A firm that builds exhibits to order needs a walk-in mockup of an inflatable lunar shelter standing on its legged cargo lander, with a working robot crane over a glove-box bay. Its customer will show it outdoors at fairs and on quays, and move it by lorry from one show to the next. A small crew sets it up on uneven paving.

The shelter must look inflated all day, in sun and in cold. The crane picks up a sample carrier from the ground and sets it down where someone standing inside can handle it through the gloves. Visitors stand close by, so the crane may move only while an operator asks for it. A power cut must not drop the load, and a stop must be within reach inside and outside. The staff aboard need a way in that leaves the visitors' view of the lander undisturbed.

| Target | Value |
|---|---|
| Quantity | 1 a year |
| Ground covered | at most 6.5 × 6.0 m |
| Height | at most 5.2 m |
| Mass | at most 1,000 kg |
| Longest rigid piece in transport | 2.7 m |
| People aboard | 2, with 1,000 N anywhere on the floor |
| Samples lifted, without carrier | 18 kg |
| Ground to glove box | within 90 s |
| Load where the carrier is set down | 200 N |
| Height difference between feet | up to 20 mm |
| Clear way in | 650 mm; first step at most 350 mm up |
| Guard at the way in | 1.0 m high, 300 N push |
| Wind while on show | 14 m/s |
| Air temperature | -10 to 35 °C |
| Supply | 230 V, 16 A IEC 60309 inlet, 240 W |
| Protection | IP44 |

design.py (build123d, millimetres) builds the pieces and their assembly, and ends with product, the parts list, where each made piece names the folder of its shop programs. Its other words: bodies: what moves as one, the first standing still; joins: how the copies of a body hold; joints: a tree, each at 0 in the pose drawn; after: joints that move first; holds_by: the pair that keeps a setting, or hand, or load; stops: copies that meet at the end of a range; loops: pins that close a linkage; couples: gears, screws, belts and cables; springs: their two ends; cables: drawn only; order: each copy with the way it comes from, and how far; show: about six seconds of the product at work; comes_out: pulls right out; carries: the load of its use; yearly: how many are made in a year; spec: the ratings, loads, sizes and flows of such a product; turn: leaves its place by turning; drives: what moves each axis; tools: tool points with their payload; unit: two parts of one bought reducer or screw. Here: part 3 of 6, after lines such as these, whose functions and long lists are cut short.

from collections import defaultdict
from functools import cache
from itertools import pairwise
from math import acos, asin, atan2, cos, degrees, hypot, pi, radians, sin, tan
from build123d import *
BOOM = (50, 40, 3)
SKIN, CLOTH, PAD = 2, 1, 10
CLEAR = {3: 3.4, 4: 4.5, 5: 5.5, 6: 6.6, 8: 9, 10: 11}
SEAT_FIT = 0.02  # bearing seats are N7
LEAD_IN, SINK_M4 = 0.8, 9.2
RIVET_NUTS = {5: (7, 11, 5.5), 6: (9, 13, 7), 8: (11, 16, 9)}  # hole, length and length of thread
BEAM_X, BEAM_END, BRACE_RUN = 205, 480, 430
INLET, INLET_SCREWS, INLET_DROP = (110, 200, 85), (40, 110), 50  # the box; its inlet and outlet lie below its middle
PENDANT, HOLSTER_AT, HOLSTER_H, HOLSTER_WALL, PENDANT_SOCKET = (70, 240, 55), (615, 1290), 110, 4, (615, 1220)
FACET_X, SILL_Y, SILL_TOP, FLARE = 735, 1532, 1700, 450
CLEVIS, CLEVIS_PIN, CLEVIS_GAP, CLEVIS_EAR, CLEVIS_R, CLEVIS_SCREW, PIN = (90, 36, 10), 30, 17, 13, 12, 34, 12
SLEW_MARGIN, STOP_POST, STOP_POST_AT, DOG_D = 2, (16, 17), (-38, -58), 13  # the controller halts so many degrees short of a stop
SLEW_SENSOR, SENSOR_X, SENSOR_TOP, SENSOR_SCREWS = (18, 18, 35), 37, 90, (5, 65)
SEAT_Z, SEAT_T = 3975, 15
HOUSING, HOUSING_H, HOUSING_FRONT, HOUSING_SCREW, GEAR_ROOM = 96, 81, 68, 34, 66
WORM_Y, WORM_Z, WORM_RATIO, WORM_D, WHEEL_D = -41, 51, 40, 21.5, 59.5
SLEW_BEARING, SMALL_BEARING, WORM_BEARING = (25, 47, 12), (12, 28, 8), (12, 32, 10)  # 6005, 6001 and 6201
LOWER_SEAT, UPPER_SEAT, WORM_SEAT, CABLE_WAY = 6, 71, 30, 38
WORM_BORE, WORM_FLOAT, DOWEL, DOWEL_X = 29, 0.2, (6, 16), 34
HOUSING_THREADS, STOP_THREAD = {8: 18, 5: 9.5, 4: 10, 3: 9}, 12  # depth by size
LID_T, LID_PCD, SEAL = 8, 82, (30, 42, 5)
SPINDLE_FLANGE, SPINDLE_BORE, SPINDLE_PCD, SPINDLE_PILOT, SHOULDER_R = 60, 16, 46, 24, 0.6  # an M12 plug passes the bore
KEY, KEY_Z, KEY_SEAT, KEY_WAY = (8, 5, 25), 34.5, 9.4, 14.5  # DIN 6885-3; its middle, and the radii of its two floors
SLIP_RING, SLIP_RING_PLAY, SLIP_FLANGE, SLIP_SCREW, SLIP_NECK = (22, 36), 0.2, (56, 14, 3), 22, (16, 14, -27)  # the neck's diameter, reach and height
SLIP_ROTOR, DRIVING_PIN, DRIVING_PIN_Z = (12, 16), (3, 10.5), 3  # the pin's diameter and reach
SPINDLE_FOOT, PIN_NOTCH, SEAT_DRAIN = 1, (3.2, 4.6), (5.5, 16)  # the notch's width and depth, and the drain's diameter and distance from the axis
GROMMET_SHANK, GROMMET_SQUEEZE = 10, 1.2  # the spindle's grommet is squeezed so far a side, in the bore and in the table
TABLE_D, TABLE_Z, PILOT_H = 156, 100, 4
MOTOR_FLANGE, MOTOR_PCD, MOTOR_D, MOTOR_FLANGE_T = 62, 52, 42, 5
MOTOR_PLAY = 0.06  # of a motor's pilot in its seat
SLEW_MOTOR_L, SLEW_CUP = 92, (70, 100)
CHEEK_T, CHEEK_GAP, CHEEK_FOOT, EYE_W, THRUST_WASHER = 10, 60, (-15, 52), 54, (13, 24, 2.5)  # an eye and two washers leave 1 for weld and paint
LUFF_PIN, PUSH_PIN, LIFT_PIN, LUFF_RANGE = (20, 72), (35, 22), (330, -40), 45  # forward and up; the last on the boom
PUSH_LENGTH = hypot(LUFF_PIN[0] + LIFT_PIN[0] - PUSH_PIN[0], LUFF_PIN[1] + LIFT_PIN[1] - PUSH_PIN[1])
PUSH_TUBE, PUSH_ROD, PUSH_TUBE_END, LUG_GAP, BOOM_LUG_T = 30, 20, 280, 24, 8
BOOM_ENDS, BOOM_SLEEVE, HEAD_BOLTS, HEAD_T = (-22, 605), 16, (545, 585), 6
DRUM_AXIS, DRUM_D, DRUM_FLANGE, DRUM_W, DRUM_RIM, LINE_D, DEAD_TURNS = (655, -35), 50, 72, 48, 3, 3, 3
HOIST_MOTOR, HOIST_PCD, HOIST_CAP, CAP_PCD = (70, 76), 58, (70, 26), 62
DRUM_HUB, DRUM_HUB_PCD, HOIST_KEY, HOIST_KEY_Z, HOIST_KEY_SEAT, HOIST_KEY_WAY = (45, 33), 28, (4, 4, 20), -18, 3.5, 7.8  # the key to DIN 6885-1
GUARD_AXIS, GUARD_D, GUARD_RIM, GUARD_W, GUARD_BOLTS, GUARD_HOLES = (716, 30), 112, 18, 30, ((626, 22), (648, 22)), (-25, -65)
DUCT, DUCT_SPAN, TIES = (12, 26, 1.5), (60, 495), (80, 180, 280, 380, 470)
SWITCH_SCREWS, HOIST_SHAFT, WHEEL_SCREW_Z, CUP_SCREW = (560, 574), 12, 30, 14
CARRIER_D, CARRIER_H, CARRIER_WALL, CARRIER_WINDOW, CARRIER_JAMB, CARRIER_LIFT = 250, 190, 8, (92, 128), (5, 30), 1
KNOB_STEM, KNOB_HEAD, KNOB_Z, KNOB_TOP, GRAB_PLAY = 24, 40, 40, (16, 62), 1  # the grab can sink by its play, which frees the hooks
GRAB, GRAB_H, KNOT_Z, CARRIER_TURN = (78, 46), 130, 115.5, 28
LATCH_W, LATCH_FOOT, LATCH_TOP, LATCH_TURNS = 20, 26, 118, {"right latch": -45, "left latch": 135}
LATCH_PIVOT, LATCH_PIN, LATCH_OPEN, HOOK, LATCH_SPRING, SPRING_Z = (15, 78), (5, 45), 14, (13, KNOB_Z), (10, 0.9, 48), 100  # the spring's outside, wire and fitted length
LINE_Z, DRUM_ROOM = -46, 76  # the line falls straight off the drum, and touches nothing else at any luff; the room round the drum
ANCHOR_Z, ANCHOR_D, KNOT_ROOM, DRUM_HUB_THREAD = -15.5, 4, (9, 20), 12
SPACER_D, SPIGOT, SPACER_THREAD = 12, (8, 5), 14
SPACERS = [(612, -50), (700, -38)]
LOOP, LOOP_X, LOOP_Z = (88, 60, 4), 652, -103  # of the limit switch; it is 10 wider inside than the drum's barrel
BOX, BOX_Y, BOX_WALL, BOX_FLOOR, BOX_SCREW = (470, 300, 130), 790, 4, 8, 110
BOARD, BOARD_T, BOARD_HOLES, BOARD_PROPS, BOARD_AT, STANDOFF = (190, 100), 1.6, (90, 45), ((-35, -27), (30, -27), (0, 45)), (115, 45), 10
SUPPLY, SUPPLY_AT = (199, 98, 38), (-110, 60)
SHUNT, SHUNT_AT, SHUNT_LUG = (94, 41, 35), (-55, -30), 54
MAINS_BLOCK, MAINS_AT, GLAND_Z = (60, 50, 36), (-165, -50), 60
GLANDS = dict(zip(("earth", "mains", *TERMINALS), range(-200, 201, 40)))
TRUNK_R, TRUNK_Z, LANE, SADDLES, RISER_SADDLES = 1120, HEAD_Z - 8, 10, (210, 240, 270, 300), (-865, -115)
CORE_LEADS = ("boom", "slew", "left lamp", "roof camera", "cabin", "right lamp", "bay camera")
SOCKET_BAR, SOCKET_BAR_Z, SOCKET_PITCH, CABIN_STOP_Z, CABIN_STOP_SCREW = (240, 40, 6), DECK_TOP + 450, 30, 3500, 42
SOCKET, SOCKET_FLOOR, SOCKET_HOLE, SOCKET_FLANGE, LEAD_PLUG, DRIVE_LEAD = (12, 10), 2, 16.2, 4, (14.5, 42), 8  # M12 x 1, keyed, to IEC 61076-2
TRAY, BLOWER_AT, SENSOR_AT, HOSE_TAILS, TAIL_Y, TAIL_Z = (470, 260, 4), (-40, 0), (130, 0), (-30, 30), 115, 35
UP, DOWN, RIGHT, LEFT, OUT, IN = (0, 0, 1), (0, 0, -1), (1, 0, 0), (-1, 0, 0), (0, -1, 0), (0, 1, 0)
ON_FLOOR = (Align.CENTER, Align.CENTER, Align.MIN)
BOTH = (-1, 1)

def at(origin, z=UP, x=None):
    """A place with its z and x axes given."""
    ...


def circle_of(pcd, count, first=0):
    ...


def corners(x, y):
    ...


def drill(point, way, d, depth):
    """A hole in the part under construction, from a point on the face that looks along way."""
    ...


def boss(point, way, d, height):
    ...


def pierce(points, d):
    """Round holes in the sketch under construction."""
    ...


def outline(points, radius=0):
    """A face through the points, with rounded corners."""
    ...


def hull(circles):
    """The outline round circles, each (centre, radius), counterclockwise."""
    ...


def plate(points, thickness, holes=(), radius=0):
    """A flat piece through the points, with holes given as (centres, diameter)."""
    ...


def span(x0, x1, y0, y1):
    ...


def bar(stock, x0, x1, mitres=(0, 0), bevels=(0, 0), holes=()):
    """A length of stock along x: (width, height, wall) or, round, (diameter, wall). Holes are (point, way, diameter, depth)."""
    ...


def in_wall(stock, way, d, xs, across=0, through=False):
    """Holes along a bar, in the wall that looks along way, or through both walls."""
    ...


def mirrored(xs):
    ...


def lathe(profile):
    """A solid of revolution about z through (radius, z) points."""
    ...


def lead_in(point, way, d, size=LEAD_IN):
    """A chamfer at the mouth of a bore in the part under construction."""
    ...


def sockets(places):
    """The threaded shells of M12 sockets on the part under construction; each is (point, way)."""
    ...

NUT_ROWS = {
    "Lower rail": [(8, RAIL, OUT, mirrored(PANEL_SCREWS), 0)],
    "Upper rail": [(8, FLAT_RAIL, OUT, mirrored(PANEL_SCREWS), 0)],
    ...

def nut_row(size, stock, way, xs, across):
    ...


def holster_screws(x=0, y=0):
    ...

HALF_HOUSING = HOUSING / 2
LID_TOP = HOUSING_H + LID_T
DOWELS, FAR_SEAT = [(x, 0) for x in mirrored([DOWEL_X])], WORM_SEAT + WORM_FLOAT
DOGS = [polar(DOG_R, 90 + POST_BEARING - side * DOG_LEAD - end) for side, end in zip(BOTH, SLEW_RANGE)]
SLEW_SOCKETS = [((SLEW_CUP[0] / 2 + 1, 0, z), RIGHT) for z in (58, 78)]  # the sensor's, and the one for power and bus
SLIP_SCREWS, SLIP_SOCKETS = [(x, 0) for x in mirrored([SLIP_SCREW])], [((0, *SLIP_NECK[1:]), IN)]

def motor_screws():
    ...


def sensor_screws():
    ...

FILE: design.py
def make_slew_housing():
    """Packed with grease; its bearings are sealed (2RS), and lid and motor are bedded in sealant. The worm's bore steps down, so that each bearing
    is pressed only into its own seat; a plug at the far end lets grease in and a drift at the bearing."""
    mouth, room_floor = (HALF_HOUSING, WORM_Y, WORM_Z), LOWER_SEAT + SLEW_BEARING[2]
    with BuildPart() as part:
        extrude(outline(span(-HALF_HOUSING, HALF_HOUSING, -HOUSING_FRONT, HALF_HOUSING)), amount=HOUSING_H)
        for d, floor in ((GEAR_ROOM, room_floor), (SLEW_BEARING[1] - SEAT_FIT, LOWER_SEAT), (CABLE_WAY, 0)):
            drill((0, 0, HOUSING_H), UP, d, HOUSING_H - floor)
        for d, floor in ((WORM_BEARING[1] - SEAT_FIT, WORM_SEAT), (WORM_BORE, -FAR_SEAT), (SMALL_BEARING[1] - SEAT_FIT, -FAR_SEAT - SMALL_BEARING[2]), (20, -FAR_SEAT - SMALL_BEARING[2] - 3), (8, -HALF_HOUSING)):
            drill(mouth, RIGHT, d, HALF_HOUSING - floor)
        lead_in((0, 0, HOUSING_H), UP, GEAR_ROOM)
        lead_in((0, 0, room_floor), UP, SLEW_BEARING[1] - SEAT_FIT)
        lead_in(mouth, RIGHT, WORM_BEARING[1] - SEAT_FIT)
        lead_in((-FAR_SEAT, WORM_Y, WORM_Z), RIGHT, SMALL_BEARING[1] - SEAT_FIT, LEAD_IN / 2)
        for x, y in corners(HOUSING_SCREW, HOUSING_SCREW):
            drill((x, y, 0), DOWN, 8, HOUSING_THREADS[8])
        for x, y in DOWELS:
            drill((x, y, 0), DOWN, DOWEL[0], DOWEL[1] / 2 + 1)
        for x, y in circle_of(LID_PCD, 4):
            drill((x, y, HOUSING_H), UP, 5, HOUSING_THREADS[5])
        drill((*STOP_POST_AT, HOUSING_H), UP, 8, STOP_THREAD)
        for y, z in motor_screws():
            drill((HALF_HOUSING, WORM_Y + y, WORM_Z + z), RIGHT, 4, HOUSING_THREADS[4])
        for point in sensor_screws():
            drill(point, IN, 3, HOUSING_THREADS[3])
    return part.part


def make_stop_post():
    with BuildPart() as part:
        boss((0, 0, 0), UP, *STOP_POST)
        boss((0, 0, 0), DOWN, 8, STOP_THREAD - 2)
        with BuildSketch(Plane.XY.offset(STOP_POST[1])):
            RegularPolygon(2.5, 6, major_radius=False)
        extrude(amount=-4, mode=Mode.SUBTRACT)
    return part.part


def make_slew_sensor():
    """It stands on the housing's rear face, and looks up at the dogs"""
    with BuildPart() as part:
        with Locations((SENSOR_X, HALF_HOUSING, SENSOR_TOP)):
            Box(*SLEW_SENSOR, align=(Align.CENTER, Align.MIN, Align.MAX))
        for point in sensor_screws():
            drill(point, OUT, CLEAR[3], SLEW_SENSOR[1])
    return part.part


def make_slew_lid():
    seat, shoulder, rim, spigot = (SLEW_BEARING[1] - SEAT_FIT) / 2, UPPER_SEAT + SLEW_BEARING[2] + 0.2, HALF_HOUSING, GEAR_ROOM / 2 - 0.03
    with BuildPart() as part:
        add(lathe([(seat + 0.5, UPPER_SEAT), (spigot - 1, UPPER_SEAT), (spigot, UPPER_SEAT + 1), (spigot, HOUSING_H), (rim, HOUSING_H), (rim, LID_TOP - 1), (rim - 1, LID_TOP),
                   (SEAL[1] / 2, LID_TOP), (SEAL[1] / 2, shoulder), (seat, shoulder), (seat, UPPER_SEAT + 0.5)]))
        for x, y in circle_of(LID_PCD, 4):
            drill((x, y, LID_TOP), UP, CLEAR[5], LID_T)
    return part.part


def make_spindle_key():
    """It lies along z, in its seat on the spindle's -y side."""
    with BuildPart() as part:
        with BuildSketch(Plane.XZ.offset(KEY_SEAT)):
            with Locations((0, KEY_Z)):
                SlotOverall(KEY[2], KEY[0], rotation=90)
        extrude(amount=KEY[1])
    return part.part


def make_spindle():
    """Quenched and tempered bar.
    The notch in its foot turns the slip ring's rotor"""
    bore, journal, shoulder, flange, pilot = SPINDLE_BORE / 2, SLEW_BEARING[0] / 2, UPPER_SEAT + SLEW_BEARING[2], SPINDLE_FLANGE / 2, SPINDLE_PILOT / 2 - 0.03
    with BuildPart() as part:
        add(lathe([(bore, SPINDLE_FOOT), (journal - 1, SPINDLE_FOOT), (journal, SPINDLE_FOOT + 1), (journal, shoulder), (SEAL[0] / 2, shoulder), (SEAL[0] / 2, LID_TOP + 1), (flange, LID_TOP + 1),
                   (flange, TABLE_Z), (pilot, TABLE_Z), (pilot, TABLE_Z + PILOT_H - 0.5), (pilot - 0.5, TABLE_Z + PILOT_H), (bore, TABLE_Z + PILOT_H)]))
        fillet(part.edges().filter_by_position(Axis.Z, shoulder, shoulder).sort_by(SortBy.RADIUS)[0], SHOULDER_R)
        for x, y in circle_of(SPINDLE_PCD, 4, 45):
            drill((x, y, TABLE_Z), UP, 6, TABLE_Z - LID_TOP - 1)
        add(make_spindle_key(), mode=Mode.SUBTRACT)
        with BuildSketch(Plane.XZ):
            with Locations((0, SPINDLE_FOOT)):
                SlotOverall(2 * PIN_NOTCH[1], PIN_NOTCH[0], rotation=90)
        extrude(amount=journal, mode=Mode.SUBTRACT)
    return part.part


def make_slip_ring():
    """The case. It goes into the seat from below, and its socket looks to the rear"""
    r, length = (SLIP_RING[0] - SLIP_RING_PLAY) / 2, SLIP_RING[1]
    with BuildPart() as part:
        add(lathe([(0, -length), (r, -length), (r, -LEAD_IN), (r - LEAD_IN, 0), (0, 0)]))
        with BuildSketch(Plane.XY.offset(-SEAT_T)):
            SlotOverall(*SLIP_FLANGE[:2])
            pierce(SLIP_SCREWS, CLEAR[5])
        extrude(amount=-SLIP_FLANGE[2])
        boss((0, 0, SLIP_NECK[2]), IN, *SLIP_NECK[:2])
        sockets(SLIP_SOCKETS)
        drill((0, 0, 0), UP, SLIP_ROTOR[0], SLIP_ROTOR[1] / 2)
    return part.part


def make_slip_ring_rotor():
    """It stands clear in the spindle's bore, with its driving pin in the notch; its lead leaves from the top"""
    with BuildPart() as part:
        Cylinder(SLIP_ROTOR[0] / 2, SLIP_ROTOR[1])
        chamfer(part.edges().sort_by(Axis.Z)[-1], LEAD_IN)
        boss((0, 0, DRIVING_PIN_Z), OUT, *DRIVING_PIN)
    return part.part


def make_spindle_grommet():
    """Slit, so that it goes round the rotor's lead behind the plug. It holds the lead to the spindle and keeps rain out of the bore"""
    lead, bore, hole, top = DRIVE_LEAD / 2, SPINDLE_BORE / 2, SPINDLE_PILOT / 2, PAD - PILOT_H
    shank, head = bore + GROMMET_SQUEEZE, hole + GROMMET_SQUEEZE
    return lathe([(lead, -GROMMET_SHANK), (bore - 0.5, -GROMMET_SHANK), (shank, 3 - GROMMET_SHANK), (shank, 0), (hole - 0.5, 0), (head, 2), (head, top), (lead, top)])


def make_worm_wheel():
    """Bored and keyed to order; its hub spaces the two bearings. Drawn without teeth, just inside its pitch circle"""
    bore, foot = SLEW_BEARING[0] / 2, LOWER_SEAT + SLEW_BEARING[2]
    with BuildPart() as part:
        add(lathe([(bore, foot), (16, foot), (16, foot + 3), (21, foot + 3), (21, WORM_Z - 9), (WHEEL_D / 2, WORM_Z - 9), (WHEEL_D / 2, WORM_Z + 9), (16, WORM_Z + 9), (16, UPPER_SEAT), (bore, UPPER_SEAT)]))
        drill((0, 21, WHEEL_SCREW_Z), IN, 6, 10)
        extrude(outline(span(-KEY[0] / 2, KEY[0] / 2, -KEY_WAY, 0)), amount=UPPER_SEAT, mode=Mode.SUBTRACT)
    return part.part


def shaft_section(d):
    """A motor shaft with its flat."""
    with BuildSketch() as sketch:
        Circle(d / 2)
        with Locations((0, d - d / 8)):
            Rectangle(d, d, mode=Mode.SUBTRACT)
    return sketch.sketch


def make_worm():
    """It goes in after the wheel, which it turns like a rack as it slides home. Drawn without its thread"""
    near, far, journal = WORM_SEAT + WORM_BEARING[2], WORM_SEAT + SMALL_BEARING[2], SMALL_BEARING[0] / 2
    half = [(journal, WORM_SEAT), (8, WORM_SEAT), (8, 18), (WORM_D / 2, 18)]
    with BuildPart() as part:
        add(lathe([(0, near), (journal - 0.5, near), (journal, near - 0.5), *half, *((r, -z) for r, z in half[::-1]), (journal, 0.5 - far), (journal - 0.5, -far), (0, -far)]))
        extrude(Pos(0, 0, near) * shaft_section(8), amount=-17, mode=Mode.SUBTRACT)
    return part.part


def motor_nose(seat, length, shaft):
    """The pilot of a motor that seats in z = 0, and the room for its shaft, as the start of a profile."""
    r = (seat - MOTOR_PLAY) / 2
    return [(0, 20), (shaft / 2, 20), (shaft / 2, 0), (r - 4, 0), (r - 4, -length), (r - 0.5, -length), (r, 0.5 - length), (r, 0)]


def make_slew_motor():
    """Its sockets stand on a neck that reaches through the cup, which two tapped holes at the rear hold."""
    flange, body = MOTOR_FLANGE / 2, MOTOR_D / 2
    with BuildPart() as part:
        add(lathe([*motor_nose(WORM_BEARING[1], HALF_HOUSING - WORM_SEAT - WORM_BEARING[2] - 0.1, 8), (flange, 0), (flange, MOTOR_FLANGE_T), (body, MOTOR_FLANGE_T), (body, 38), (body - 1, 38),
                   (body - 1, SLEW_MOTOR_L), (0, SLEW_MOTOR_L)]))
        add(socket_neck(SLEW_SOCKETS))
        sockets(SLEW_SOCKETS)
        for x, y in motor_screws():
            drill((x, y, MOTOR_FLANGE_T), UP, CLEAR[4], MOTOR_FLANGE_T)
        for x in mirrored([CUP_SCREW]):
            drill((x, 0, SLEW_MOTOR_L), UP, 3, 8)
    return part.part


def socket_neck(places):
    """A block from a motor's axis out to its two sockets."""
    ((x, _, low), _), ((_, _, high), _) = places
    with BuildPart() as part:
        with Locations((x / 2, 0, (low + high) / 2)):
            Box(abs(x), SOCKET[0] + 4, high - low + SOCKET[0] + 4)
    return part.part


def make_slew_motor_shaft():
    with BuildPart() as part:
        boss((0, 0, -2), UP, 8, 22)
        extrude(Pos(0, 0, -2) * shaft_section(8), amount=-22)
    return part.part


def make_slew_motor_cup():
    r, length, mouth, slot = SLEW_CUP[0] / 2, SLEW_CUP[1], MOTOR_FLANGE / 2 + 0.5, SOCKET[0] / 2 + 3
    with BuildPart() as part:
        add(lathe([(mouth, 0.5), (r, 0.5), (r, length - 4), (r - 4, length), (0, length), (0, SLEW_MOTOR_L), (mouth, SLEW_MOTOR_L)]))
        extrude(outline(span(0, r, -slot, slot)), amount=SLEW_SOCKETS[1][0][2] + slot, mode=Mode.SUBTRACT)
        for x in mirrored([CUP_SCREW]):
            drill((x, 0, length), UP, CLEAR[3], length - SLEW_MOTOR_L)
    return part.part


def ring(bore, outside, width):
    return lathe(span(bore / 2, outside / 2, 0, width))


def bearing_ring(size, outer, corner=0):
    bore, outside, width = size
    race = bore + 0.32 * (outside - bore)
    if corner:
        return lathe([(bore / 2, corner), (bore / 2 + corner, 0), (race / 2, 0), (race / 2, width), (bore / 2 + corner, width), (bore / 2, width - corner)])
    return ring(race + 0.6, outside, width) if outer else ring(bore, race, width)


# ================= Crane: table and boom, with x forward =================
def make_slew_table():
    with BuildPart() as part:
        with BuildSketch():
            Circle(TABLE_D / 2)
            pierce([(0, 0)], SPINDLE_PILOT)
            pierce(circle_of(SPINDLE_PCD, 4, 45), CLEAR[6])
            pierce(DOGS, 8)
        extrude(amount=PAD)
    return part.part


def make_cheek():
    """The two are welded on with a spacer clamped between them, and reamed in line afterwards."""
    with BuildPart() as part:
        with BuildSketch():
            add(hull([((CHEEK_FOOT[0], 0), 0), ((CHEEK_FOOT[1], 0), 0), (PUSH_PIN, 17), (LUFF_PIN, 17)]))
            pierce([LUFF_PIN, PUSH_PIN], PIN)
        extrude(amount=CHEEK_T)
    return part.part


def make_boom_tube():
    holes = in_wall(BOOM, OUT, BOOM_SLEEVE, [0], through=True) + in_wall(BOOM, OUT, CLEAR[6], HEAD_BOLTS, through=True) + in_wall(BOOM, DOWN, 3, SWITCH_SCREWS)
    return bar(BOOM, *BOOM_ENDS, holes=holes)


def make_boom_sleeve():
    bore, r, half = PIN / 2, BOOM_SLEEVE / 2 + 0.025, EYE_W / 2
    return lathe([(bore, -half), (r - 0.5, -half), (r, 0.5 - half), (r, half - 0.5), (r - 0.5, half), (bore, half)])

def make_boom_lug():
    with BuildPart() as part:
        with BuildSketch():
            add(hull([((LIFT_PIN[0] + 35, -BOOM[1] / 2), 0), ((LIFT_PIN[0] - 20, -BOOM[1] / 2), 0), (LIFT_PIN, 15)]))
            pierce([LIFT_PIN], PIN)
        extrude(amount=BOOM_LUG_T)
    return part.part


PUSH_SOCKETS = [((40, 67, z), LEFT) for z in (-9, 9)]  # power, bus and release wire come in by one, and go on to the hoist by the other


def make_luff_actuator():
    """The case, along x from its rear pin; the motor lies beside the tube."""
    with BuildPart() as part:
        boss((0, -EYE_W / 2, 0), IN, 22, EYE_W)
        with Locations((22, 0, 0)):
            Box(40, 20, 18)
        boss((40, 0, 0), RIGHT, PUSH_TUBE, PUSH_TUBE_END - 40)
        with BuildSketch(Plane.YZ.offset(40)):
            add(outline(span(-18, 76, -18, 18), 8))
        extrude(amount=18)
        boss((58, 44, 0), RIGHT, 34, 50)
        boss((108, 44, 0), RIGHT, 9, 2)
        sockets(PUSH_SOCKETS)
        drill((PUSH_TUBE_END, 0, 0), RIGHT, PUSH_ROD + 0.2, 160)
        drill((0, -EYE_W / 2, 0), OUT, PIN, EYE_W)
    return part.part


def make_luff_actuator_rod():
    with BuildPart() as part:
        boss((PUSH_TUBE_END - 155, 0, 0), RIGHT, PUSH_ROD, PUSH_LENGTH - PUSH_TUBE_END + 140)
        with Locations((PUSH_LENGTH - 10, 0, 0)):
            Box(20, LUG_GAP - 4, 12)
        boss((PUSH_LENGTH, 1 - LUG_GAP / 2, 0), IN, 24, LUG_GAP - 2)
        drill((PUSH_LENGTH, -LUG_GAP / 2, 0), OUT, PIN, LUG_GAP)
    return part.part


def about_drum(pcd):
    return [(DRUM_AXIS[0] + x, DRUM_AXIS[1] + z) for x, z in circle_of(pcd, 4, 45)]


def head_plate(screws, d):
    """The spacers' spigots in the reamed holes bring the two plates' bores into line."""
    with BuildPart() as part:
        with BuildSketch():
            add(hull([((HEAD_BOLTS[0] - 5, 9), 10), ((HEAD_BOLTS[0] - 5, -9), 10), (SPACERS[0], 9), (DRUM_AXIS, 40), (SPACERS[1], 9), (GUARD_BOLTS[1], 12)]))
            with Locations(DRUM_AXIS):
                Circle(40)
            pierce([DRUM_AXIS], SMALL_BEARING[1] - SEAT_FIT)
            pierce([(x, 0) for x in HEAD_BOLTS], CLEAR[6])
            pierce(GUARD_BOLTS, CLEAR[5])
            pierce(SPACERS, SPIGOT[0])
            pierce(screws, d)
        extrude(amount=HEAD_T)
        lead_in((*DRUM_AXIS, HEAD_T), UP, SMALL_BEARING[1] - SEAT_FIT, LEAD_IN / 2)
    return part.part


def make_bearing_plate():
    return head_plate(about_drum(CAP_PCD), 4)


def make_motor_plate():
    with BuildPart() as part:
        add(head_plate(about_drum(HOIST_PCD), CLEAR[4]))
        with Locations(*[(x, z, HEAD_T) for x, z in about_drum(HOIST_PCD)]):
            CounterSinkHole(CLEAR[4] / 2, SINK_M4 / 2, counter_sink_angle=90)
    return part.part


def drum_screws():
    return circle_of(DRUM_HUB_PCD, 4, 45)


def make_drum():
    """Its axis is z, with the journal at -z and the room for the hub at +z. The line passes through the solid end, and its knot lies sunk."""
    half, barrel, flange, journal, room = DRUM_W / 2, DRUM_D / 2, DRUM_FLANGE / 2, SMALL_BEARING[0] / 2, DRUM_HUB[0] / 2
    seat = -BOOM[0] / 2 - HEAD_T / 2
    with BuildPart() as part:
        add(lathe([(0, seat - SMALL_BEARING[2]), (journal - 0.5, seat - SMALL_BEARING[2]), (journal, seat - SMALL_BEARING[2] + 0.5), (journal, seat), (8, seat), (8, -half), (flange, -half), (flange, DRUM_RIM - half), (barrel, DRUM_RIM - half),
                   (barrel, half - DRUM_RIM), (flange, half - DRUM_RIM), (flange, half), (room + 0.5, half), (room, half - 0.5), (room, half - DRUM_HUB[1]), (0, half - DRUM_HUB[1])]))
        with Locations(*[at((x, y, -half), DOWN) for x, y in drum_screws()]):
            CounterSinkHole(CLEAR[4] / 2, SINK_M4 / 2, DRUM_W - DRUM_HUB[1], 90)
        drill((barrel, 0, ANCHOR_Z), RIGHT, ANCHOR_D, DRUM_D)
        drill((barrel, 0, ANCHOR_Z), RIGHT, *KNOT_ROOM)
        with Locations(at((barrel - KNOT_ROOM[1], 0, ANCHOR_Z), RIGHT)):
            CounterSinkHole(ANCHOR_D / 2, KNOT_ROOM[0] / 2, KNOT_ROOM[0], 118)
    return part.part


def make_drum_hub():
    """Keyed to the motor's shaft and screwed to the drum, so that brake and encoder hold the drum without slip. Its keyway lies toward +x"""
    r, bore, length = DRUM_HUB[0] / 2 - 0.02, HOIST_SHAFT / 2, DRUM_HUB[1]
    with BuildPart() as part:
        add(lathe([(bore, 0), (r - 0.5, 0), (r, 0.5), (r, length), (bore + 0.5, length), (bore, length - 0.5)]))
        extrude(outline(span(0, HOIST_KEY_WAY, -HOIST_KEY[0] / 2, HOIST_KEY[0] / 2)), amount=length, mode=Mode.SUBTRACT)
        for x, y in drum_screws():
            drill((x, y, 0), DOWN, 4, DRUM_HUB_THREAD)
    return part.part


def make_head_spacer():
    """One of two between the head plates, behind the drum and in front of it"""
    half, spigot = BOOM[0] / 2, SPIGOT[0] / 2 - 0.01
    end = [(SPACER_D / 2, half), (spigot, half), (spigot, half + SPIGOT[1] - 0.4), (spigot - 0.4, half + SPIGOT[1]), (2.5, half + SPIGOT[1]), (2.5, half + SPIGOT[1] - SPACER_THREAD), (0, half + SPIGOT[1] - SPACER_THREAD)]
    return lathe(end + [(r, -z) for r, z in end[::-1]])


HOIST_SOCKETS = [((-HOIST_MOTOR[0] / 2 - 3, 0, z), LEFT) for z in (38, 58)]  # for power, bus and release wire, and for the limit switch


def make_hoist_motor():
    """A servo actuator with a strain wave gear of size 14; it is screwed on from inside the head."""
    r, length = HOIST_MOTOR[0] / 2, HOIST_MOTOR[1]
    with BuildPart() as part:
        add(lathe([*motor_nose(SMALL_BEARING[1], 4, HOIST_SHAFT), (r, 0), (r, 16), (r - 3, 16), (r - 3, 28), (r, 28), (r, 46), (r - 1.5, 46), (r - 1.5, 50), (r, 50), (r, length - 12),
                   (r - 4, length - 12), (r - 4, length - 2), (r - 6, length), (0, length)]))
        add(socket_neck(HOIST_SOCKETS))
        sockets(HOIST_SOCKETS)
        for x, y in circle_of(HOIST_PCD, 4, 45):
            drill((x, y, 0), DOWN, 4, 10)
    return part.part


def make_hoist_key():
    """It lies along z, in its seat on the shaft's +y side."""
    with BuildPart() as part:
        with BuildSketch(Plane.XZ.offset(-HOIST_KEY_SEAT)):
            with Locations((0, HOIST_KEY_Z)):
                SlotOverall(HOIST_KEY[2], HOIST_KEY[0], rotation=90)
        extrude(amount=-HOIST_KEY[1])
    return part.part


def make_hoist_motor_shaft():
    r = HOIST_SHAFT / 2
    with BuildPart() as part:
        add(lathe([(0, -32), (r - 0.5, -32), (r, -31.5), (r, 20), (0, 20)]))
        add(make_hoist_key(), mode=Mode.SUBTRACT)
    return part.part


def make_bearing_cap():
    """The screw in its middle plugs the hole by which it is jacked off the bearing."""
    r, height, seat, pilot = HOIST_CAP[0] / 2 + 2, HOIST_CAP[1], SMALL_BEARING[1] / 2, SMALL_BEARING[2] - HEAD_T / 2 + 0.2
    with BuildPart() as part:
        add(lathe([(seat + 0.5, 0), (r, 0), (r, 8), (26, 8), (26, height - 3), (23, height), (0, height), (0, pilot + 3), (10, pilot + 3), (10, pilot), (seat, pilot), (seat, 0.5)]))
        for x, y in circle_of(CAP_PCD, 4, 45):
            drill((x, y, 8), UP, CLEAR[4], 8)
        drill((0, 0, height), UP, 5, height)
    return part.part


def make_head_guard():
    with BuildPart() as part:
        with BuildSketch():
            with Locations(GUARD_AXIS):
                Circle(GUARD_D / 2)
                Circle(GUARD_D / 2 - GUARD_RIM, mode=Mode.SUBTRACT)
        extrude(amount=GUARD_W / 2, both=True)
        fillet(part.edges().filter_by(GeomType.CIRCLE), 5)
        with BuildSketch():
            add(hull([(GUARD_BOLTS[0], 10), ((GUARD_BOLTS[1][0] + 20, GUARD_BOLTS[1][1] + 2), 11), ((GUARD_BOLTS[1][0] + 16, GUARD_BOLTS[1][1] + 22), 8)]))
            pierce(GUARD_BOLTS, CLEAR[5])
        extrude(amount=BOOM[0] / 2, both=True)
        for x, y in circle_of(GUARD_D - GUARD_RIM, 8, -45)[:4]:
            drill((GUARD_AXIS[0] + x, GUARD_AXIS[1] + y, GUARD_W / 2), UP, 7, GUARD_W)
        for angle in GUARD_HOLES:
            way = Vector(1, 0).rotate(Axis.Z, angle)
            drill(Vector(GUARD_AXIS) + way * GUARD_D / 2, way, 5, GUARD_RIM + 1)
        drill((*DRUM_AXIS, BOOM[0] / 2), UP, DRUM_ROOM, BOOM[0])
    return part.part


def duct_section():
    """A channel whose mouth lies on the boom, so that a lead with its plugs can be laid in."""
    y, z, wall = DUCT[0] / 2, DUCT[1] / 2, DUCT[2]
    return [(-y, -z), (y, -z), (y, wall - z), (wall - y, wall - z), (wall - y, z - wall), (y, z - wall), (y, z), (-y, z)]


def make_boom_duct():
    with BuildPart() as part:
        with BuildSketch(Plane.YZ.offset(DUCT_SPAN[0])):
            add(outline(duct_section()))
        extrude(amount=DUCT_SPAN[1] - DUCT_SPAN[0])
    return part.part


def make_cable_tie():
    y0, y1, z, duct = -BOOM[0] / 2 - DUCT[0], BOOM[0] / 2, BOOM[1] / 2, DUCT[1] / 2
    points = [(y0, -duct), (y0 + DUCT[0], -z), (y1, -z), (y1, z), (y0 + DUCT[0], z), (y0, duct)]
    with BuildPart() as part:
        with BuildSketch(Plane.YZ):
            add(outline(points))
            offset(amount=1.2)
            add(outline(points), mode=Mode.SUBTRACT)
        extrude(amount=3.5, both=True)
    return part.part


def make_limit_switch():
    """It hangs under z = 0. Its loop clears the line by 5 mm, in both layers, across the whole drum and at every luff; the grab can lift it 26 mm before it meets the head."""
    reach = LOOP_X - sum(SWITCH_SCREWS) / 2
    with BuildPart() as part:
        Box(34, 20, 26, align=(Align.CENTER, Align.CENTER, Align.MAX))
        start, end = Vector(14, 0, -22), Vector(reach - LOOP[0] / 2 - 10, 0, LOOP_Z + BOOM[1] / 2)
        boss(start, end - start, 3, (end - start).length)
        boss(end - Vector(1, 0, 0), RIGHT, 3, 13)
        with BuildSketch(Plane.XY.offset(end.Z)):
            with Locations((reach, 0)):
                RectangleRounded(*LOOP[:2], 12)
                RectangleRounded(LOOP[0] - 2 * LOOP[2], LOOP[1] - 2 * LOOP[2], 12 - LOOP[2], mode=Mode.SUBTRACT)
        extrude(amount=LOOP[2] / 2, both=True)
        for x in SWITCH_SCREWS:
            drill((x - sum(SWITCH_SCREWS) / 2, 0, 0), UP, CLEAR[3], 26)
    return part.part


# ================= Load =================
# The grab is pushed over the carrier's knob, and its two latches snap under it. The load draws them shut; once the carrier stands, a gloved hand pinches them open.
def make_sample_carrier():
    """An open cage. Samples travel in bags that are strapped down through the holes of its floor"""
    r, sill, top = CARRIER_D / 2, (CARRIER_H - CARRIER_WINDOW[1]) / 2, CARRIER_H - CARRIER_WALL
    inner, stem, head = r - CARRIER_WALL, KNOB_STEM / 2, KNOB_HEAD / 2
    knob = [(stem + 3, 0), (stem, 3), (stem, KNOB_Z), (LATCH_PIVOT[0] + 1, KNOB_Z), (head, KNOB_Z + 0.6), (head, KNOB_Z + 3.6), (KNOB_TOP[0] / 2, KNOB_TOP[1]), (0, KNOB_TOP[1])]
    with BuildPart() as part:
        add(lathe([(0, sill - CARRIER_WALL), (inner, sill - CARRIER_WALL), (inner, 0), (r - 3, 0), (r, 3), (r, CARRIER_H - 3), (r - 3, CARRIER_H), *((x, CARRIER_H + z) for x, z in knob),
                   (0, top), (inner, top), (inner, sill), (0, sill)]))
        with BuildSketch(Plane.XY.offset(sill)):
            for angle in (0, 90):
                Rectangle(CARRIER_WINDOW[0] + 2 * CARRIER_JAMB[0], CARRIER_D, rotation=angle)
            Circle(inner + 1, mode=Mode.INTERSECT)
            Circle(r - CARRIER_JAMB[1], mode=Mode.SUBTRACT)
        extrude(amount=top - sill)
        for plane in (Plane.XZ, Plane.YZ):
            with BuildSketch(plane):
                with Locations((0, CARRIER_H / 2)):
                    RectangleRounded(*CARRIER_WINDOW, 6)
            extrude(amount=r, both=True, mode=Mode.SUBTRACT)
        for x, y in [(0, 0), *circle_of(140, 8)]:
            drill((x, y, sill), UP, 36, CARRIER_WALL)
    return part.part


def make_grab():
    """A shut latch stands on its slot's floor, and an open one lies against its back."""
    foot, top, bore, (x, z) = GRAB[0] / 2, GRAB[1] / 2, KNOB_HEAD / 2 + 0.5, LATCH_PIVOT
    slot = [(x - 9, LATCH_FOOT), (foot, LATCH_FOOT), (foot, LATCH_TOP + 7), (x, LATCH_TOP + 7), (x, z + 10), (x - 9, z + 10)]
    with BuildPart() as part:
        add(lathe([(bore + 9, GRAB_PLAY), (foot, GRAB_PLAY), (top, GRAB_H), (0, GRAB_H), (0, KNOB_TOP[1] + 2), (bore, KNOB_TOP[1] + 2), (bore, 14)]))
        fillet(part.edges().sort_by(Axis.Z)[-1], 4)
        for side in BOTH:
            with BuildSketch(Plane.XZ):
                add(outline([(side * u, v) for u, v in slot]))
            extrude(amount=LATCH_W / 2 + 0.5, both=True, mode=Mode.SUBTRACT)
            drill((side * x, -foot, z), OUT, LATCH_PIN[0], 2 * foot)
        drill((foot, 0, SPRING_Z + 1), RIGHT, LATCH_SPRING[0] + 3, 2 * foot)
        drill((0, 0, GRAB_H), UP, LINE_D + 1, GRAB_H - KNOT_Z)
        drill((0, -foot, KNOT_Z), OUT, 10, 2 * foot)
    return part.part


def make_grab_latch():
    (x, z), heel = LATCH_PIVOT, KNOB_HEAD / 2 + 2
    lever = [(x + (height - z) * tan(radians(LATCH_OPEN)), height) for height in (LATCH_TOP, z)]
    with BuildPart() as part:
        with BuildSketch(Plane.XZ):
            add(outline([HOOK, (HOOK[0], HOOK[1] - 2), (heel + 2, LATCH_FOOT), (51, LATCH_FOOT), (49, z), (41, LATCH_TOP), *lever, (x, z - 7), (heel, KNOB_TOP[1]), (heel, HOOK[1])], 0.8))
            with Locations(LATCH_PIVOT):
                Circle(7.5)
            pierce([LATCH_PIVOT], LATCH_PIN[0] + 0.3)
        extrude(amount=LATCH_W / 2, both=True)
        drill((0, 0, SPRING_Z), LEFT, LATCH_SPRING[0] + 0.8, LATCH_SPRING[2] / 2)
    return part.part


def make_latch_spring():
    """Between the two latches' levers, with 7.6 N."""
    outside, wire, length = LATCH_SPRING
    return ring(outside - 2 * wire, outside, length)


# ================= Electrics and air =================
LID_SCREWS = corners(BOX[0] / 2 - 9, BOX[1] / 2 - 9)
BOX_FEET = corners(BEAM_X, BOX_SCREW)
SUPPLY_SCREWS, MAINS_SCREWS = [(SUPPLY_AT[0] + x, SUPPLY_AT[1]) for x in (-92, 92)], [(MAINS_AT[0] + x, MAINS_AT[1]) for x in (-38, 38)]
SHUNT_SCREWS = [(SHUNT_AT[0] + x, SHUNT_AT[1]) for x in mirrored([SHUNT_LUG])]
BOARD_POSTS = [*corners(*BOARD_HOLES), *BOARD_PROPS]
BOARD_SCREWS = [(BOARD_AT[0] + x, BOARD_AT[1] + y) for x, y in BOARD_POSTS]


def make_control_box():
    with BuildPart() as part:
        extrude(outline(span(-BOX[0] / 2, BOX[0] / 2, -BOX[1] / 2, BOX[1] / 2), 8), amount=BOX[2])
        with BuildSketch(Plane.XY.offset(BOX_FLOOR)):
            Rectangle(BOX[0] - 2 * BOX_WALL, BOX[1] - 2 * BOX_WALL)
            pierce(LID_SCREWS, 15)
        extrude(amount=BOX[2], mode=Mode.SUBTRACT)
        for points, d, z, depth in ((LID_SCREWS, 4, BOX[2], 14), (BOX_FEET, CLEAR[6], BOX_FLOOR, BOX_FLOOR), (SUPPLY_SCREWS + MAINS_SCREWS + SHUNT_SCREWS, 4, BOX_FLOOR, 7), (BOARD_SCREWS, 3, BOX_FLOOR, 7)):
            for x, y in points:
                drill((x, y, z), UP, d, depth)
        for x in GLANDS.values():
            drill((x, -BOX[1] / 2, GLAND_Z), OUT, 20, BOX_WALL)
    return part.part


def make_box_lid():
    return plate(span(-BOX[0] / 2, BOX[0] / 2, -BOX[1] / 2, BOX[1] / 2), 4, [(LID_SCREWS, CLEAR[4])], 8)


def make_gland():
    with BuildPart() as part:
        with BuildSketch():
            RegularPolygon(12, 6, major_radius=False)
        extrude(amount=20)
        boss((0, 0, 0), DOWN, 20, 8)
        drill((0, 0, 20), UP, 14, 28)
    return part.part


def footed(size, screws, d=CLEAR[4]):
    """A case with a fixing lug at each end."""
    with BuildPart() as part:
        Box(*size, align=ON_FLOOR)
        Box(2 * screws + 14, 30, 2, align=ON_FLOOR)
        for x in mirrored([screws]):
            drill((x, 0, 2), UP, d, 2)
    return part.part


def make_power_supply():
    return footed((SUPPLY[0] - 28, *SUPPLY[1:]), SUPPLY_SCREWS[1][0] - SUPPLY_AT[0])


def make_shunt_regulator():
    return footed(SHUNT, SHUNT_LUG)


def make_mains_terminal():
    return footed(MAINS_BLOCK, MAINS_SCREWS[1][0] - MAINS_AT[0])


def make_control_board():
    return plate(span(-BOARD[0] / 2, BOARD[0] / 2, -BOARD[1] / 2, BOARD[1] / 2), BOARD_T, [(BOARD_POSTS, 3.2)])


def make_board_pillar():
    with BuildPart() as part:
        with BuildSketch():
            RegularPolygon(2.75, 6, major_radius=False)
        extrude(amount=STANDOFF)
        boss((0, 0, 0), DOWN, 3, 6)
        drill((0, 0, STANDOFF), UP, 3, 7)
    return part.part


def make_blower_tray():
    holes = [(BOX_FEET, CLEAR[6]), ([(BLOWER_AT[0] + x, 0) for x in (-80, 80)] + [(SENSOR_AT[0] + x, 0) for x in (-38, 38)], 4)]
    return plate(span(-TRAY[0] / 2, TRAY[0] / 2, -TRAY[1] / 2, TRAY[1] / 2), TRAY[2], holes, 10)


def make_blower():
    with BuildPart() as part:
        add(footed((120, 60, 10), 80))
        boss((0, 0, 10), UP, 130, 50)
        boss((0, 0, 60), UP, 60, 55)
        with Locations((0, -60, TAIL_Z)):
            Box(100, 50, 30)
        for x in HOSE_TAILS:
            boss((x, 0, TAIL_Z), OUT, 16, TAIL_Y)
            drill((x, -TAIL_Y, TAIL_Z), OUT, 12, 60)
        boss((0, -75, TAIL_Z), RIGHT, 6, 65)
        drill((0, 0, 115), UP, 30, 30)
    return part.part


def make_pressure_switch():
    with BuildPart() as part:
        add(footed((50, 30, 6), 38))
        boss((0, 0, 6), UP, 58, 40)
        boss((0, 0, 20), OUT, 6, 42)
    return part.part


def make_cable_saddle():
    """It hangs under z = 0 and spans the lanes of cable along x."""
    last = len(CORE_LEADS) * LANE
    with BuildPart() as part:
        with BuildSketch(Plane.XZ):
            add(outline(span(-3 * LANE, last + 2 * LANE, -3, 0)))
            add(outline(span(-LANE - 3, last + 3, -17, 0)))
            add(outline(span(-LANE, last, -14, 0)), mode=Mode.SUBTRACT)
        extrude(amount=10, both=True)
    return part.part


def make_earth_lug():
    with BuildPart() as part:
        add(ring(6.4, 12, 1))
        with Locations((9, 0, 0)):
            Box(10, 6, 1, align=ON_FLOOR)
        boss((10, 0, 4), RIGHT, 7, 12)
    return part.part


def make_inlet_box():
    """The inlet, and over it the breaker under its flap; the protected lead leaves by a gland in its back."""
    width, height, depth = INLET
    with BuildPart() as part:
        extrude(outline(span(-width / 2, width / 2, -INLET_SCREWS[1] - 10, INLET_SCREWS[1] + 10), 6), amount=4)
        extrude(outline(span(-width / 2, width / 2, -height / 2, height / 2), 8), amount=depth)
        extrude(Pos(0, INLET_DROP, depth) * outline(span(-40, 40, -38, 38), 5), amount=10)
        boss((0, -INLET_DROP, depth), UP, 52, 45)
        boss((0, -INLET_DROP, 0), DOWN, 24, 30)
        drill((0, -INLET_DROP, depth + 45), UP, 44, 38)
        for x, y in circle_of(17, 3, 30):
            boss((x, y - INLET_DROP, depth + 7), UP, 5, 30)
        for x, y in corners(*INLET_SCREWS):
            drill((x, y, 4), UP, CLEAR[5], 4)
    return part.part


def make_pendant():
    """It stands on y = 0: six hold-to-run keys, and over them start, key switch and stop."""
    width, height, depth = PENDANT
    with BuildPart() as part:
        extrude(outline(span(-width / 2, width / 2, 0, height), 10), amount=depth)
        for x in mirrored([16]):
            for y in (30, 60, 90):
                boss((x, y, depth), UP, 22, 3)
            boss((x, 150, depth), UP, 22, 10)
        boss((0, 205, depth), UP, 18, 12)
        boss((0, 205, depth + 12), UP, 40, 12)
        boss((0, height, depth / 2), IN, 18, 25)
    return part.part


def make_pendant_holster():
    half, depth = PENDANT[0] / 2 + 1, PENDANT[2] + 9
    with BuildPart() as part:
        extrude(outline(span(-half - HOLSTER_WALL, half + HOLSTER_WALL, 0, HOLSTER_H + 25), 4), amount=HOLSTER_WALL)
        extrude(outline(span(-half - HOLSTER_WALL, half + HOLSTER_WALL, 0, HOLSTER_H), 4), amount=depth + 2 * HOLSTER_WALL)
        extrude(Pos(0, 0, HOLSTER_WALL) * outline(span(-half, half, HOLSTER_WALL, HOLSTER_H)), amount=depth, mode=Mode.SUBTRACT)
        drill((0, 0, depth / 2), OUT, 12, HOLSTER_WALL)
        for x, y in holster_screws():
            drill((x, y, HOLSTER_WALL), UP, CLEAR[5], HOLSTER_WALL)
    return part.part


def make_cabin_stop():
    with BuildPart() as part:
        add(footed((68, 68, 55), CABIN_STOP_SCREW, CLEAR[5]))
        boss((0, 0, 55), UP, 18, 15)
        boss((0, 0, 70), UP, 40, 12)
    return part.part


PANEL_SOCKETS = [((0, 0, SOCKET_FLANGE), UP)]


def make_panel_socket():
    """Its M16 shank passes the panel below z = 0, and its lead leaves from there."""
    with BuildPart() as part:
        with BuildSketch():
            RegularPolygon(9.5, 6, major_radius=False)
        extrude(amount=SOCKET_FLANGE)
        boss((0, 0, 0), DOWN, 16, 12)
        sockets(PANEL_SOCKETS)
    return part.part


def make_lead_plug():
    """Moulded round its lead, whose cores run on to the contacts in the socket's floor."""
    r, length = LEAD_PLUG[0] / 2, LEAD_PLUG[1]
    return lathe([(SOCKET[0] / 2, 0), (r, 0), (r, 15), (r - 1, 16), (r - 1, 32), (5, length), (DRIVE_LEAD / 2, length), (DRIVE_LEAD / 2, SOCKET[1] + 1), (SOCKET[0] / 2, SOCKET[1] + 1)])


def make_stop_button():
    return lathe([(0, -40), (11, -40), (11, 0), (15, 0), (15, 12), (9, 12), (9, 20), (20, 20), (20, 28), (14, 33), (0, 34)])


def make_button_nut():
    return ring(22, 30, 7)


# ================= Standard parts =================
HEADS = {"ISO7380": {4: (7.6, 2.2), 5: (9.5, 2.75), 6: (10.5, 3.3), 8: (14, 4.4), 10: (17.5, 5.5)}, "ISO4762": {3: (5.5, 3), 4: (7, 4), 5: (8.5, 5), 6: (10, 6), 8: (13, 8), 10: (16, 10)},
         "ISO7045": {3: (5.6, 2.4), 4: (8, 3.1)}, "TAPPING": {4.8: (9.1, 4)}}
NUTS = {5: (8, 6.2), 6: (10, 7), 8: (13, 9.2), 10: (16, 11.4)}


def make_screw(name):
    """A screw by its standard name, with the face that bears in z = 0."""
    standard, size = name.split()
    d, length = map(float, size.lstrip("M").split("x"))
    r = d / 2
    with BuildPart() as part:
        if standard == "ISO4026":
            top = 0
            Cylinder(r, length, align=(Align.CENTER, Align.CENTER, Align.MAX))
        elif standard == "ISO10642":
            top = 0
            add(lathe([(0, -length), (r, -length), (r, -0.62 * d), (1.12 * d, 0), (0, 0)]))
        else:
            head, top = HEADS[standard][d]
            crown = [(head / 2, top - 0.1 * d), (head / 2 - 0.1 * d, top)] if standard == "ISO4762" else [(head / 2, 0.2 * top), (0.42 * head, 0.6 * top), (0.24 * head, top)]
            add(lathe([(0, -length), (r, -length), (r, 0), (head / 2, 0), *crown, (0, top)]))
        with BuildSketch(Plane.XY.offset(top)):
            RegularPolygon(0.3 * d, 6, major_radius=False)
        extrude(amount=-0.35 * d, mode=Mode.SUBTRACT)
    return part.part


def make_nut(d, flats, height):
    with BuildPart() as part:
        with BuildSketch():
            RegularPolygon(flats / 2, 6, major_radius=False)
            pierce([(0, 0)], d)
        extrude(amount=height)
    return part.part


def make_rivet_nut(d):
    """With a flush head in z = 0; the bulge that setting raises behind the wall is left out"""
    hole, length, threaded = RIVET_NUTS[d]
    return lathe([(d / 2, -length), (hole / 2, -length), (hole / 2, 0), (d / 2 + 0.4, 0), (d / 2 + 0.4, threaded - length), (d / 2, threaded - length)])


SHOULDER_SCREWS = {8: (6, 11, 13, 5.5), 12: (10, 16, 18, 9)}  # thread, its length, and the head's diameter and height


def make_shoulder_screw(length, d=PIN):
    """ISO 7379."""
    r, (size, threaded, head, top) = d / 2 - 0.015, SHOULDER_SCREWS[d]
    with BuildPart() as part:
        add(lathe([(0, -length - threaded), (size / 2, -length - threaded), (size / 2, -length), (r - 0.3, -length), (r, 0.3 - length), (r, 0), (head / 2, 0), (head / 2, top - 0.8), (head / 2 - 0.8, top), (0, top)]))
        with BuildSketch(Plane.XY.offset(top)):
            RegularPolygon(d / 4, 6, major_radius=False)
        extrude(amount=-top * 5 / 9, mode=Mode.SUBTRACT)
    return part.part


def make_pin(d, length):
    r, lead = d / 2, d / 10
    return lathe([(0, 0), (r - lead, 0), (r, lead), (r, length - lead), (r - lead, length), (0, length)])


# ================= Where each copy stands, what joins it, and when it goes in =================
# Glue is adhesive under mats, foam pads and valves; elsewhere it is acrylic foam tape, or hook-and-loop tape on cloth. It is drawn without thickness, and the sealant round the bay and the core's foot is left out
PLACES, JOINS, GROUPS, BODIES = defaultdict(list), [], [], defaultdict(list)


def listed(vector):
    return [round(v, 5) + 0.0 for v in vector]


class Bench:
    """A frame in which copies are placed, with the steps that put them together."""

    def __init__(self, frame=Location(), body="lander", steps=None):
        self.frame, self.body, self.steps = frame, body, [] if steps is None else steps

    def within(self, place=Location(), body=None):
        return Bench(self.frame * place, body or self.body, self.steps)

    def aside(self, place=Location(), body=None):
        return Bench(self.frame * place, body or self.body)

    def around(self, fitted):
        """Goes on with these steps in the frame of a group that has been fitted."""
        return Bench(fitted.frame, fitted.body, self.steps)

    def point(self, *xyz):
        return listed((self.frame * Pos(*xyz)).position)

    def way(self, way):
        return listed(((self.frame * Pos(*way)).position - self.frame.position).normalized())

    def copy(self, piece, place, body=None, **joins):
        PLACES[piece].append(self.frame * place)
        name = f"{piece}-{len(PLACES[piece])}"
        BODIES[body or self.body].append(name)
        JOINS.extend([name, other, kind] for kind, others in joins.items() for other in others)
        return name

    def step(self, names, way, travel):
        """way: where the copies come from, a list of moves from their place outward, or a word for what is formed in place."""
        if isinstance(way, str):
            self.steps.append({"put": names, "in_place": way})
        elif isinstance(way, list):
            self.steps.append({"put": names, "path": [listed(Vector(self.point(*move)) - self.frame.position) for move in way]})
        else:
            self.steps.append({"put": names, "from": self.way(way), "travel": travel} if self.steps else {"put": names})

    def put(self, piece, place=Location(), way=UP, travel=150, body=None, **joins):
        name = self.copy(piece, place, body, **joins)
        self.step([name], way, travel)
        return name

    def screws(self, piece, points, way, body=None, reach=None, sunk=0):
        """Screws or nuts, side by side, that bear at the points and come from way; reach is the move that brings them there, sunk how deep they sit in a tube."""
        size = FASTENERS[piece].split("x")
        travel = float(size[-1]) + 18 + sunk if len(size) > 1 else 25
        self.step([self.copy(piece, at(point, way), body) for point in points], [Vector(way) * travel, reach] if reach else way, travel)

    def unit(self, fixed, moving, place, way, body, travel=100):
        """The two parts of a bought unit; the second belongs to another body."""
        names = [self.copy(fixed, place), self.copy(moving, place, body)]
        self.step(names, way, travel)
        return names

    def fit(self, group, label, way, travel=300):
        name = f"{label} {len(GROUPS) + 1}"
        GROUPS.append(name)
        self.steps.append({"group": name, "steps": group.steps})
        self.step(["@" + name], way, travel)


# Screws in metal that have no lock nut get thread lock, but not those beside acrylic or polycarbonate.
FASTENERS = {
    "Sector bolt": "ISO4762 M10x100", "Lock nut M10": "ISO7040 M10", "Lock nut M8": "ISO7040 M8", "Lock nut M6": "ISO7040 M6", "Lock nut M5": "ISO7040 M5", "Jam nut": "ISO4035 M12",
    "Panel screw": "ISO7380 M8x20", "Plate screw": "ISO7380 M8x20", "Long plate screw": "ISO7380 M8x25", "Facet screw": "ISO7380 M5x16", "Leg bolt": "ISO7380 M10x70",
    "Cap screw M8x65": "ISO4762 M8x65", "Cap screw M8x55": "ISO4762 M8x55", "Shelf bolt": "ISO7380 M5x30", "Cap screw M8x30": "ISO4762 M8x30",
    "Sheet screw": "TAPPING 4.8x13", "Long sheet screw": "TAPPING 4.8x19", "Flange screw": "TAPPING 4.8x50", "Deck screw": "ISO10642 M6x30",
    "Cap screw M6x70": "ISO4762 M6x70", "Cap screw M6x30": "ISO4762 M6x30", "Cap screw M5x10": "ISO4762 M5x10", "Cap screw M6x20": "ISO4762 M6x20", "Slew dog": "ISO4762 M8x10", "Cap screw M5x70": "ISO4762 M5x70",
    "Cap screw M5x16": "ISO4762 M5x16", "Cap screw M5x14": "ISO4762 M5x14", "Cap screw M4x12": "ISO4762 M4x12", "Cap screw M4x10": "ISO4762 M4x10", "Cap screw M4x8": "ISO4762 M4x8",
    "Earth stud": "ISO4762 M6x16", "Cap screw M3x14": "ISO4762 M3x14", "Cap screw M3x30": "ISO4762 M3x30", "Board screw": "ISO7045 M3x6", "Wheel set screw": "ISO4026 M6x8", "Grease plug": "ISO4026 M8x6",
    "Button screw M5x16": "ISO7380 M5x16", "Placard screw": "ISO7380 M4x6", "Motor screw": "ISO10642 M4x14", "Hub screw": "ISO10642 M4x25", "Cap screw M3x25": "ISO4762 M3x25",
    "Stop bolt": "ISO4762 M8x45", "Hatch bolt": "ISO7380 M5x30", "Guard screw": "ISO7380 M6x40", "Washer M5": "ISO7089 M5", "Thrust washer": "ISO7089 M12", "Dowel": "ISO2338 6x16",
}


def wall(y):
    """For a sheet that is drawn in x and height, and lies outside -y."""
    return at((0, -y, 0), OUT, RIGHT)


def flipped(y, thickness):
    return at((0, -y - thickness, 0), IN, LEFT)


def upright(x, y, facing=OUT):
    return at((x, y, 0), facing, UP)


def outward(x, z):
    return at((x, 0, z), UP, OUT)


def flank(y):
    """For a plate that is drawn in x and z, and lies on the -y side of y."""
    return at((0, y, 0), OUT, RIGHT)


def raised(points, z):
    return [(x, y, z) for x, y in points]


SLOPE = at((0, -SILL_Y, SILL_TOP), (0, -1, -1), RIGHT)


def rivet_nuts(bench, first):
    """Sets them in the tubes that have been placed since the counts in first were taken."""
    for piece, rows in NUT_ROWS.items():
        for k in range(first[piece], len(PLACES[piece])):
            tube = Bench(PLACES[piece][k], steps=bench.steps)
            for size, stock, way, *where in rows:
                tube.step([tube.copy(f"Rivet nut M{size}", at(point, way), crimp=[f"{piece}-{k + 1}"]) for point, *_ in nut_row(size, stock, way, *where)], way, 25)
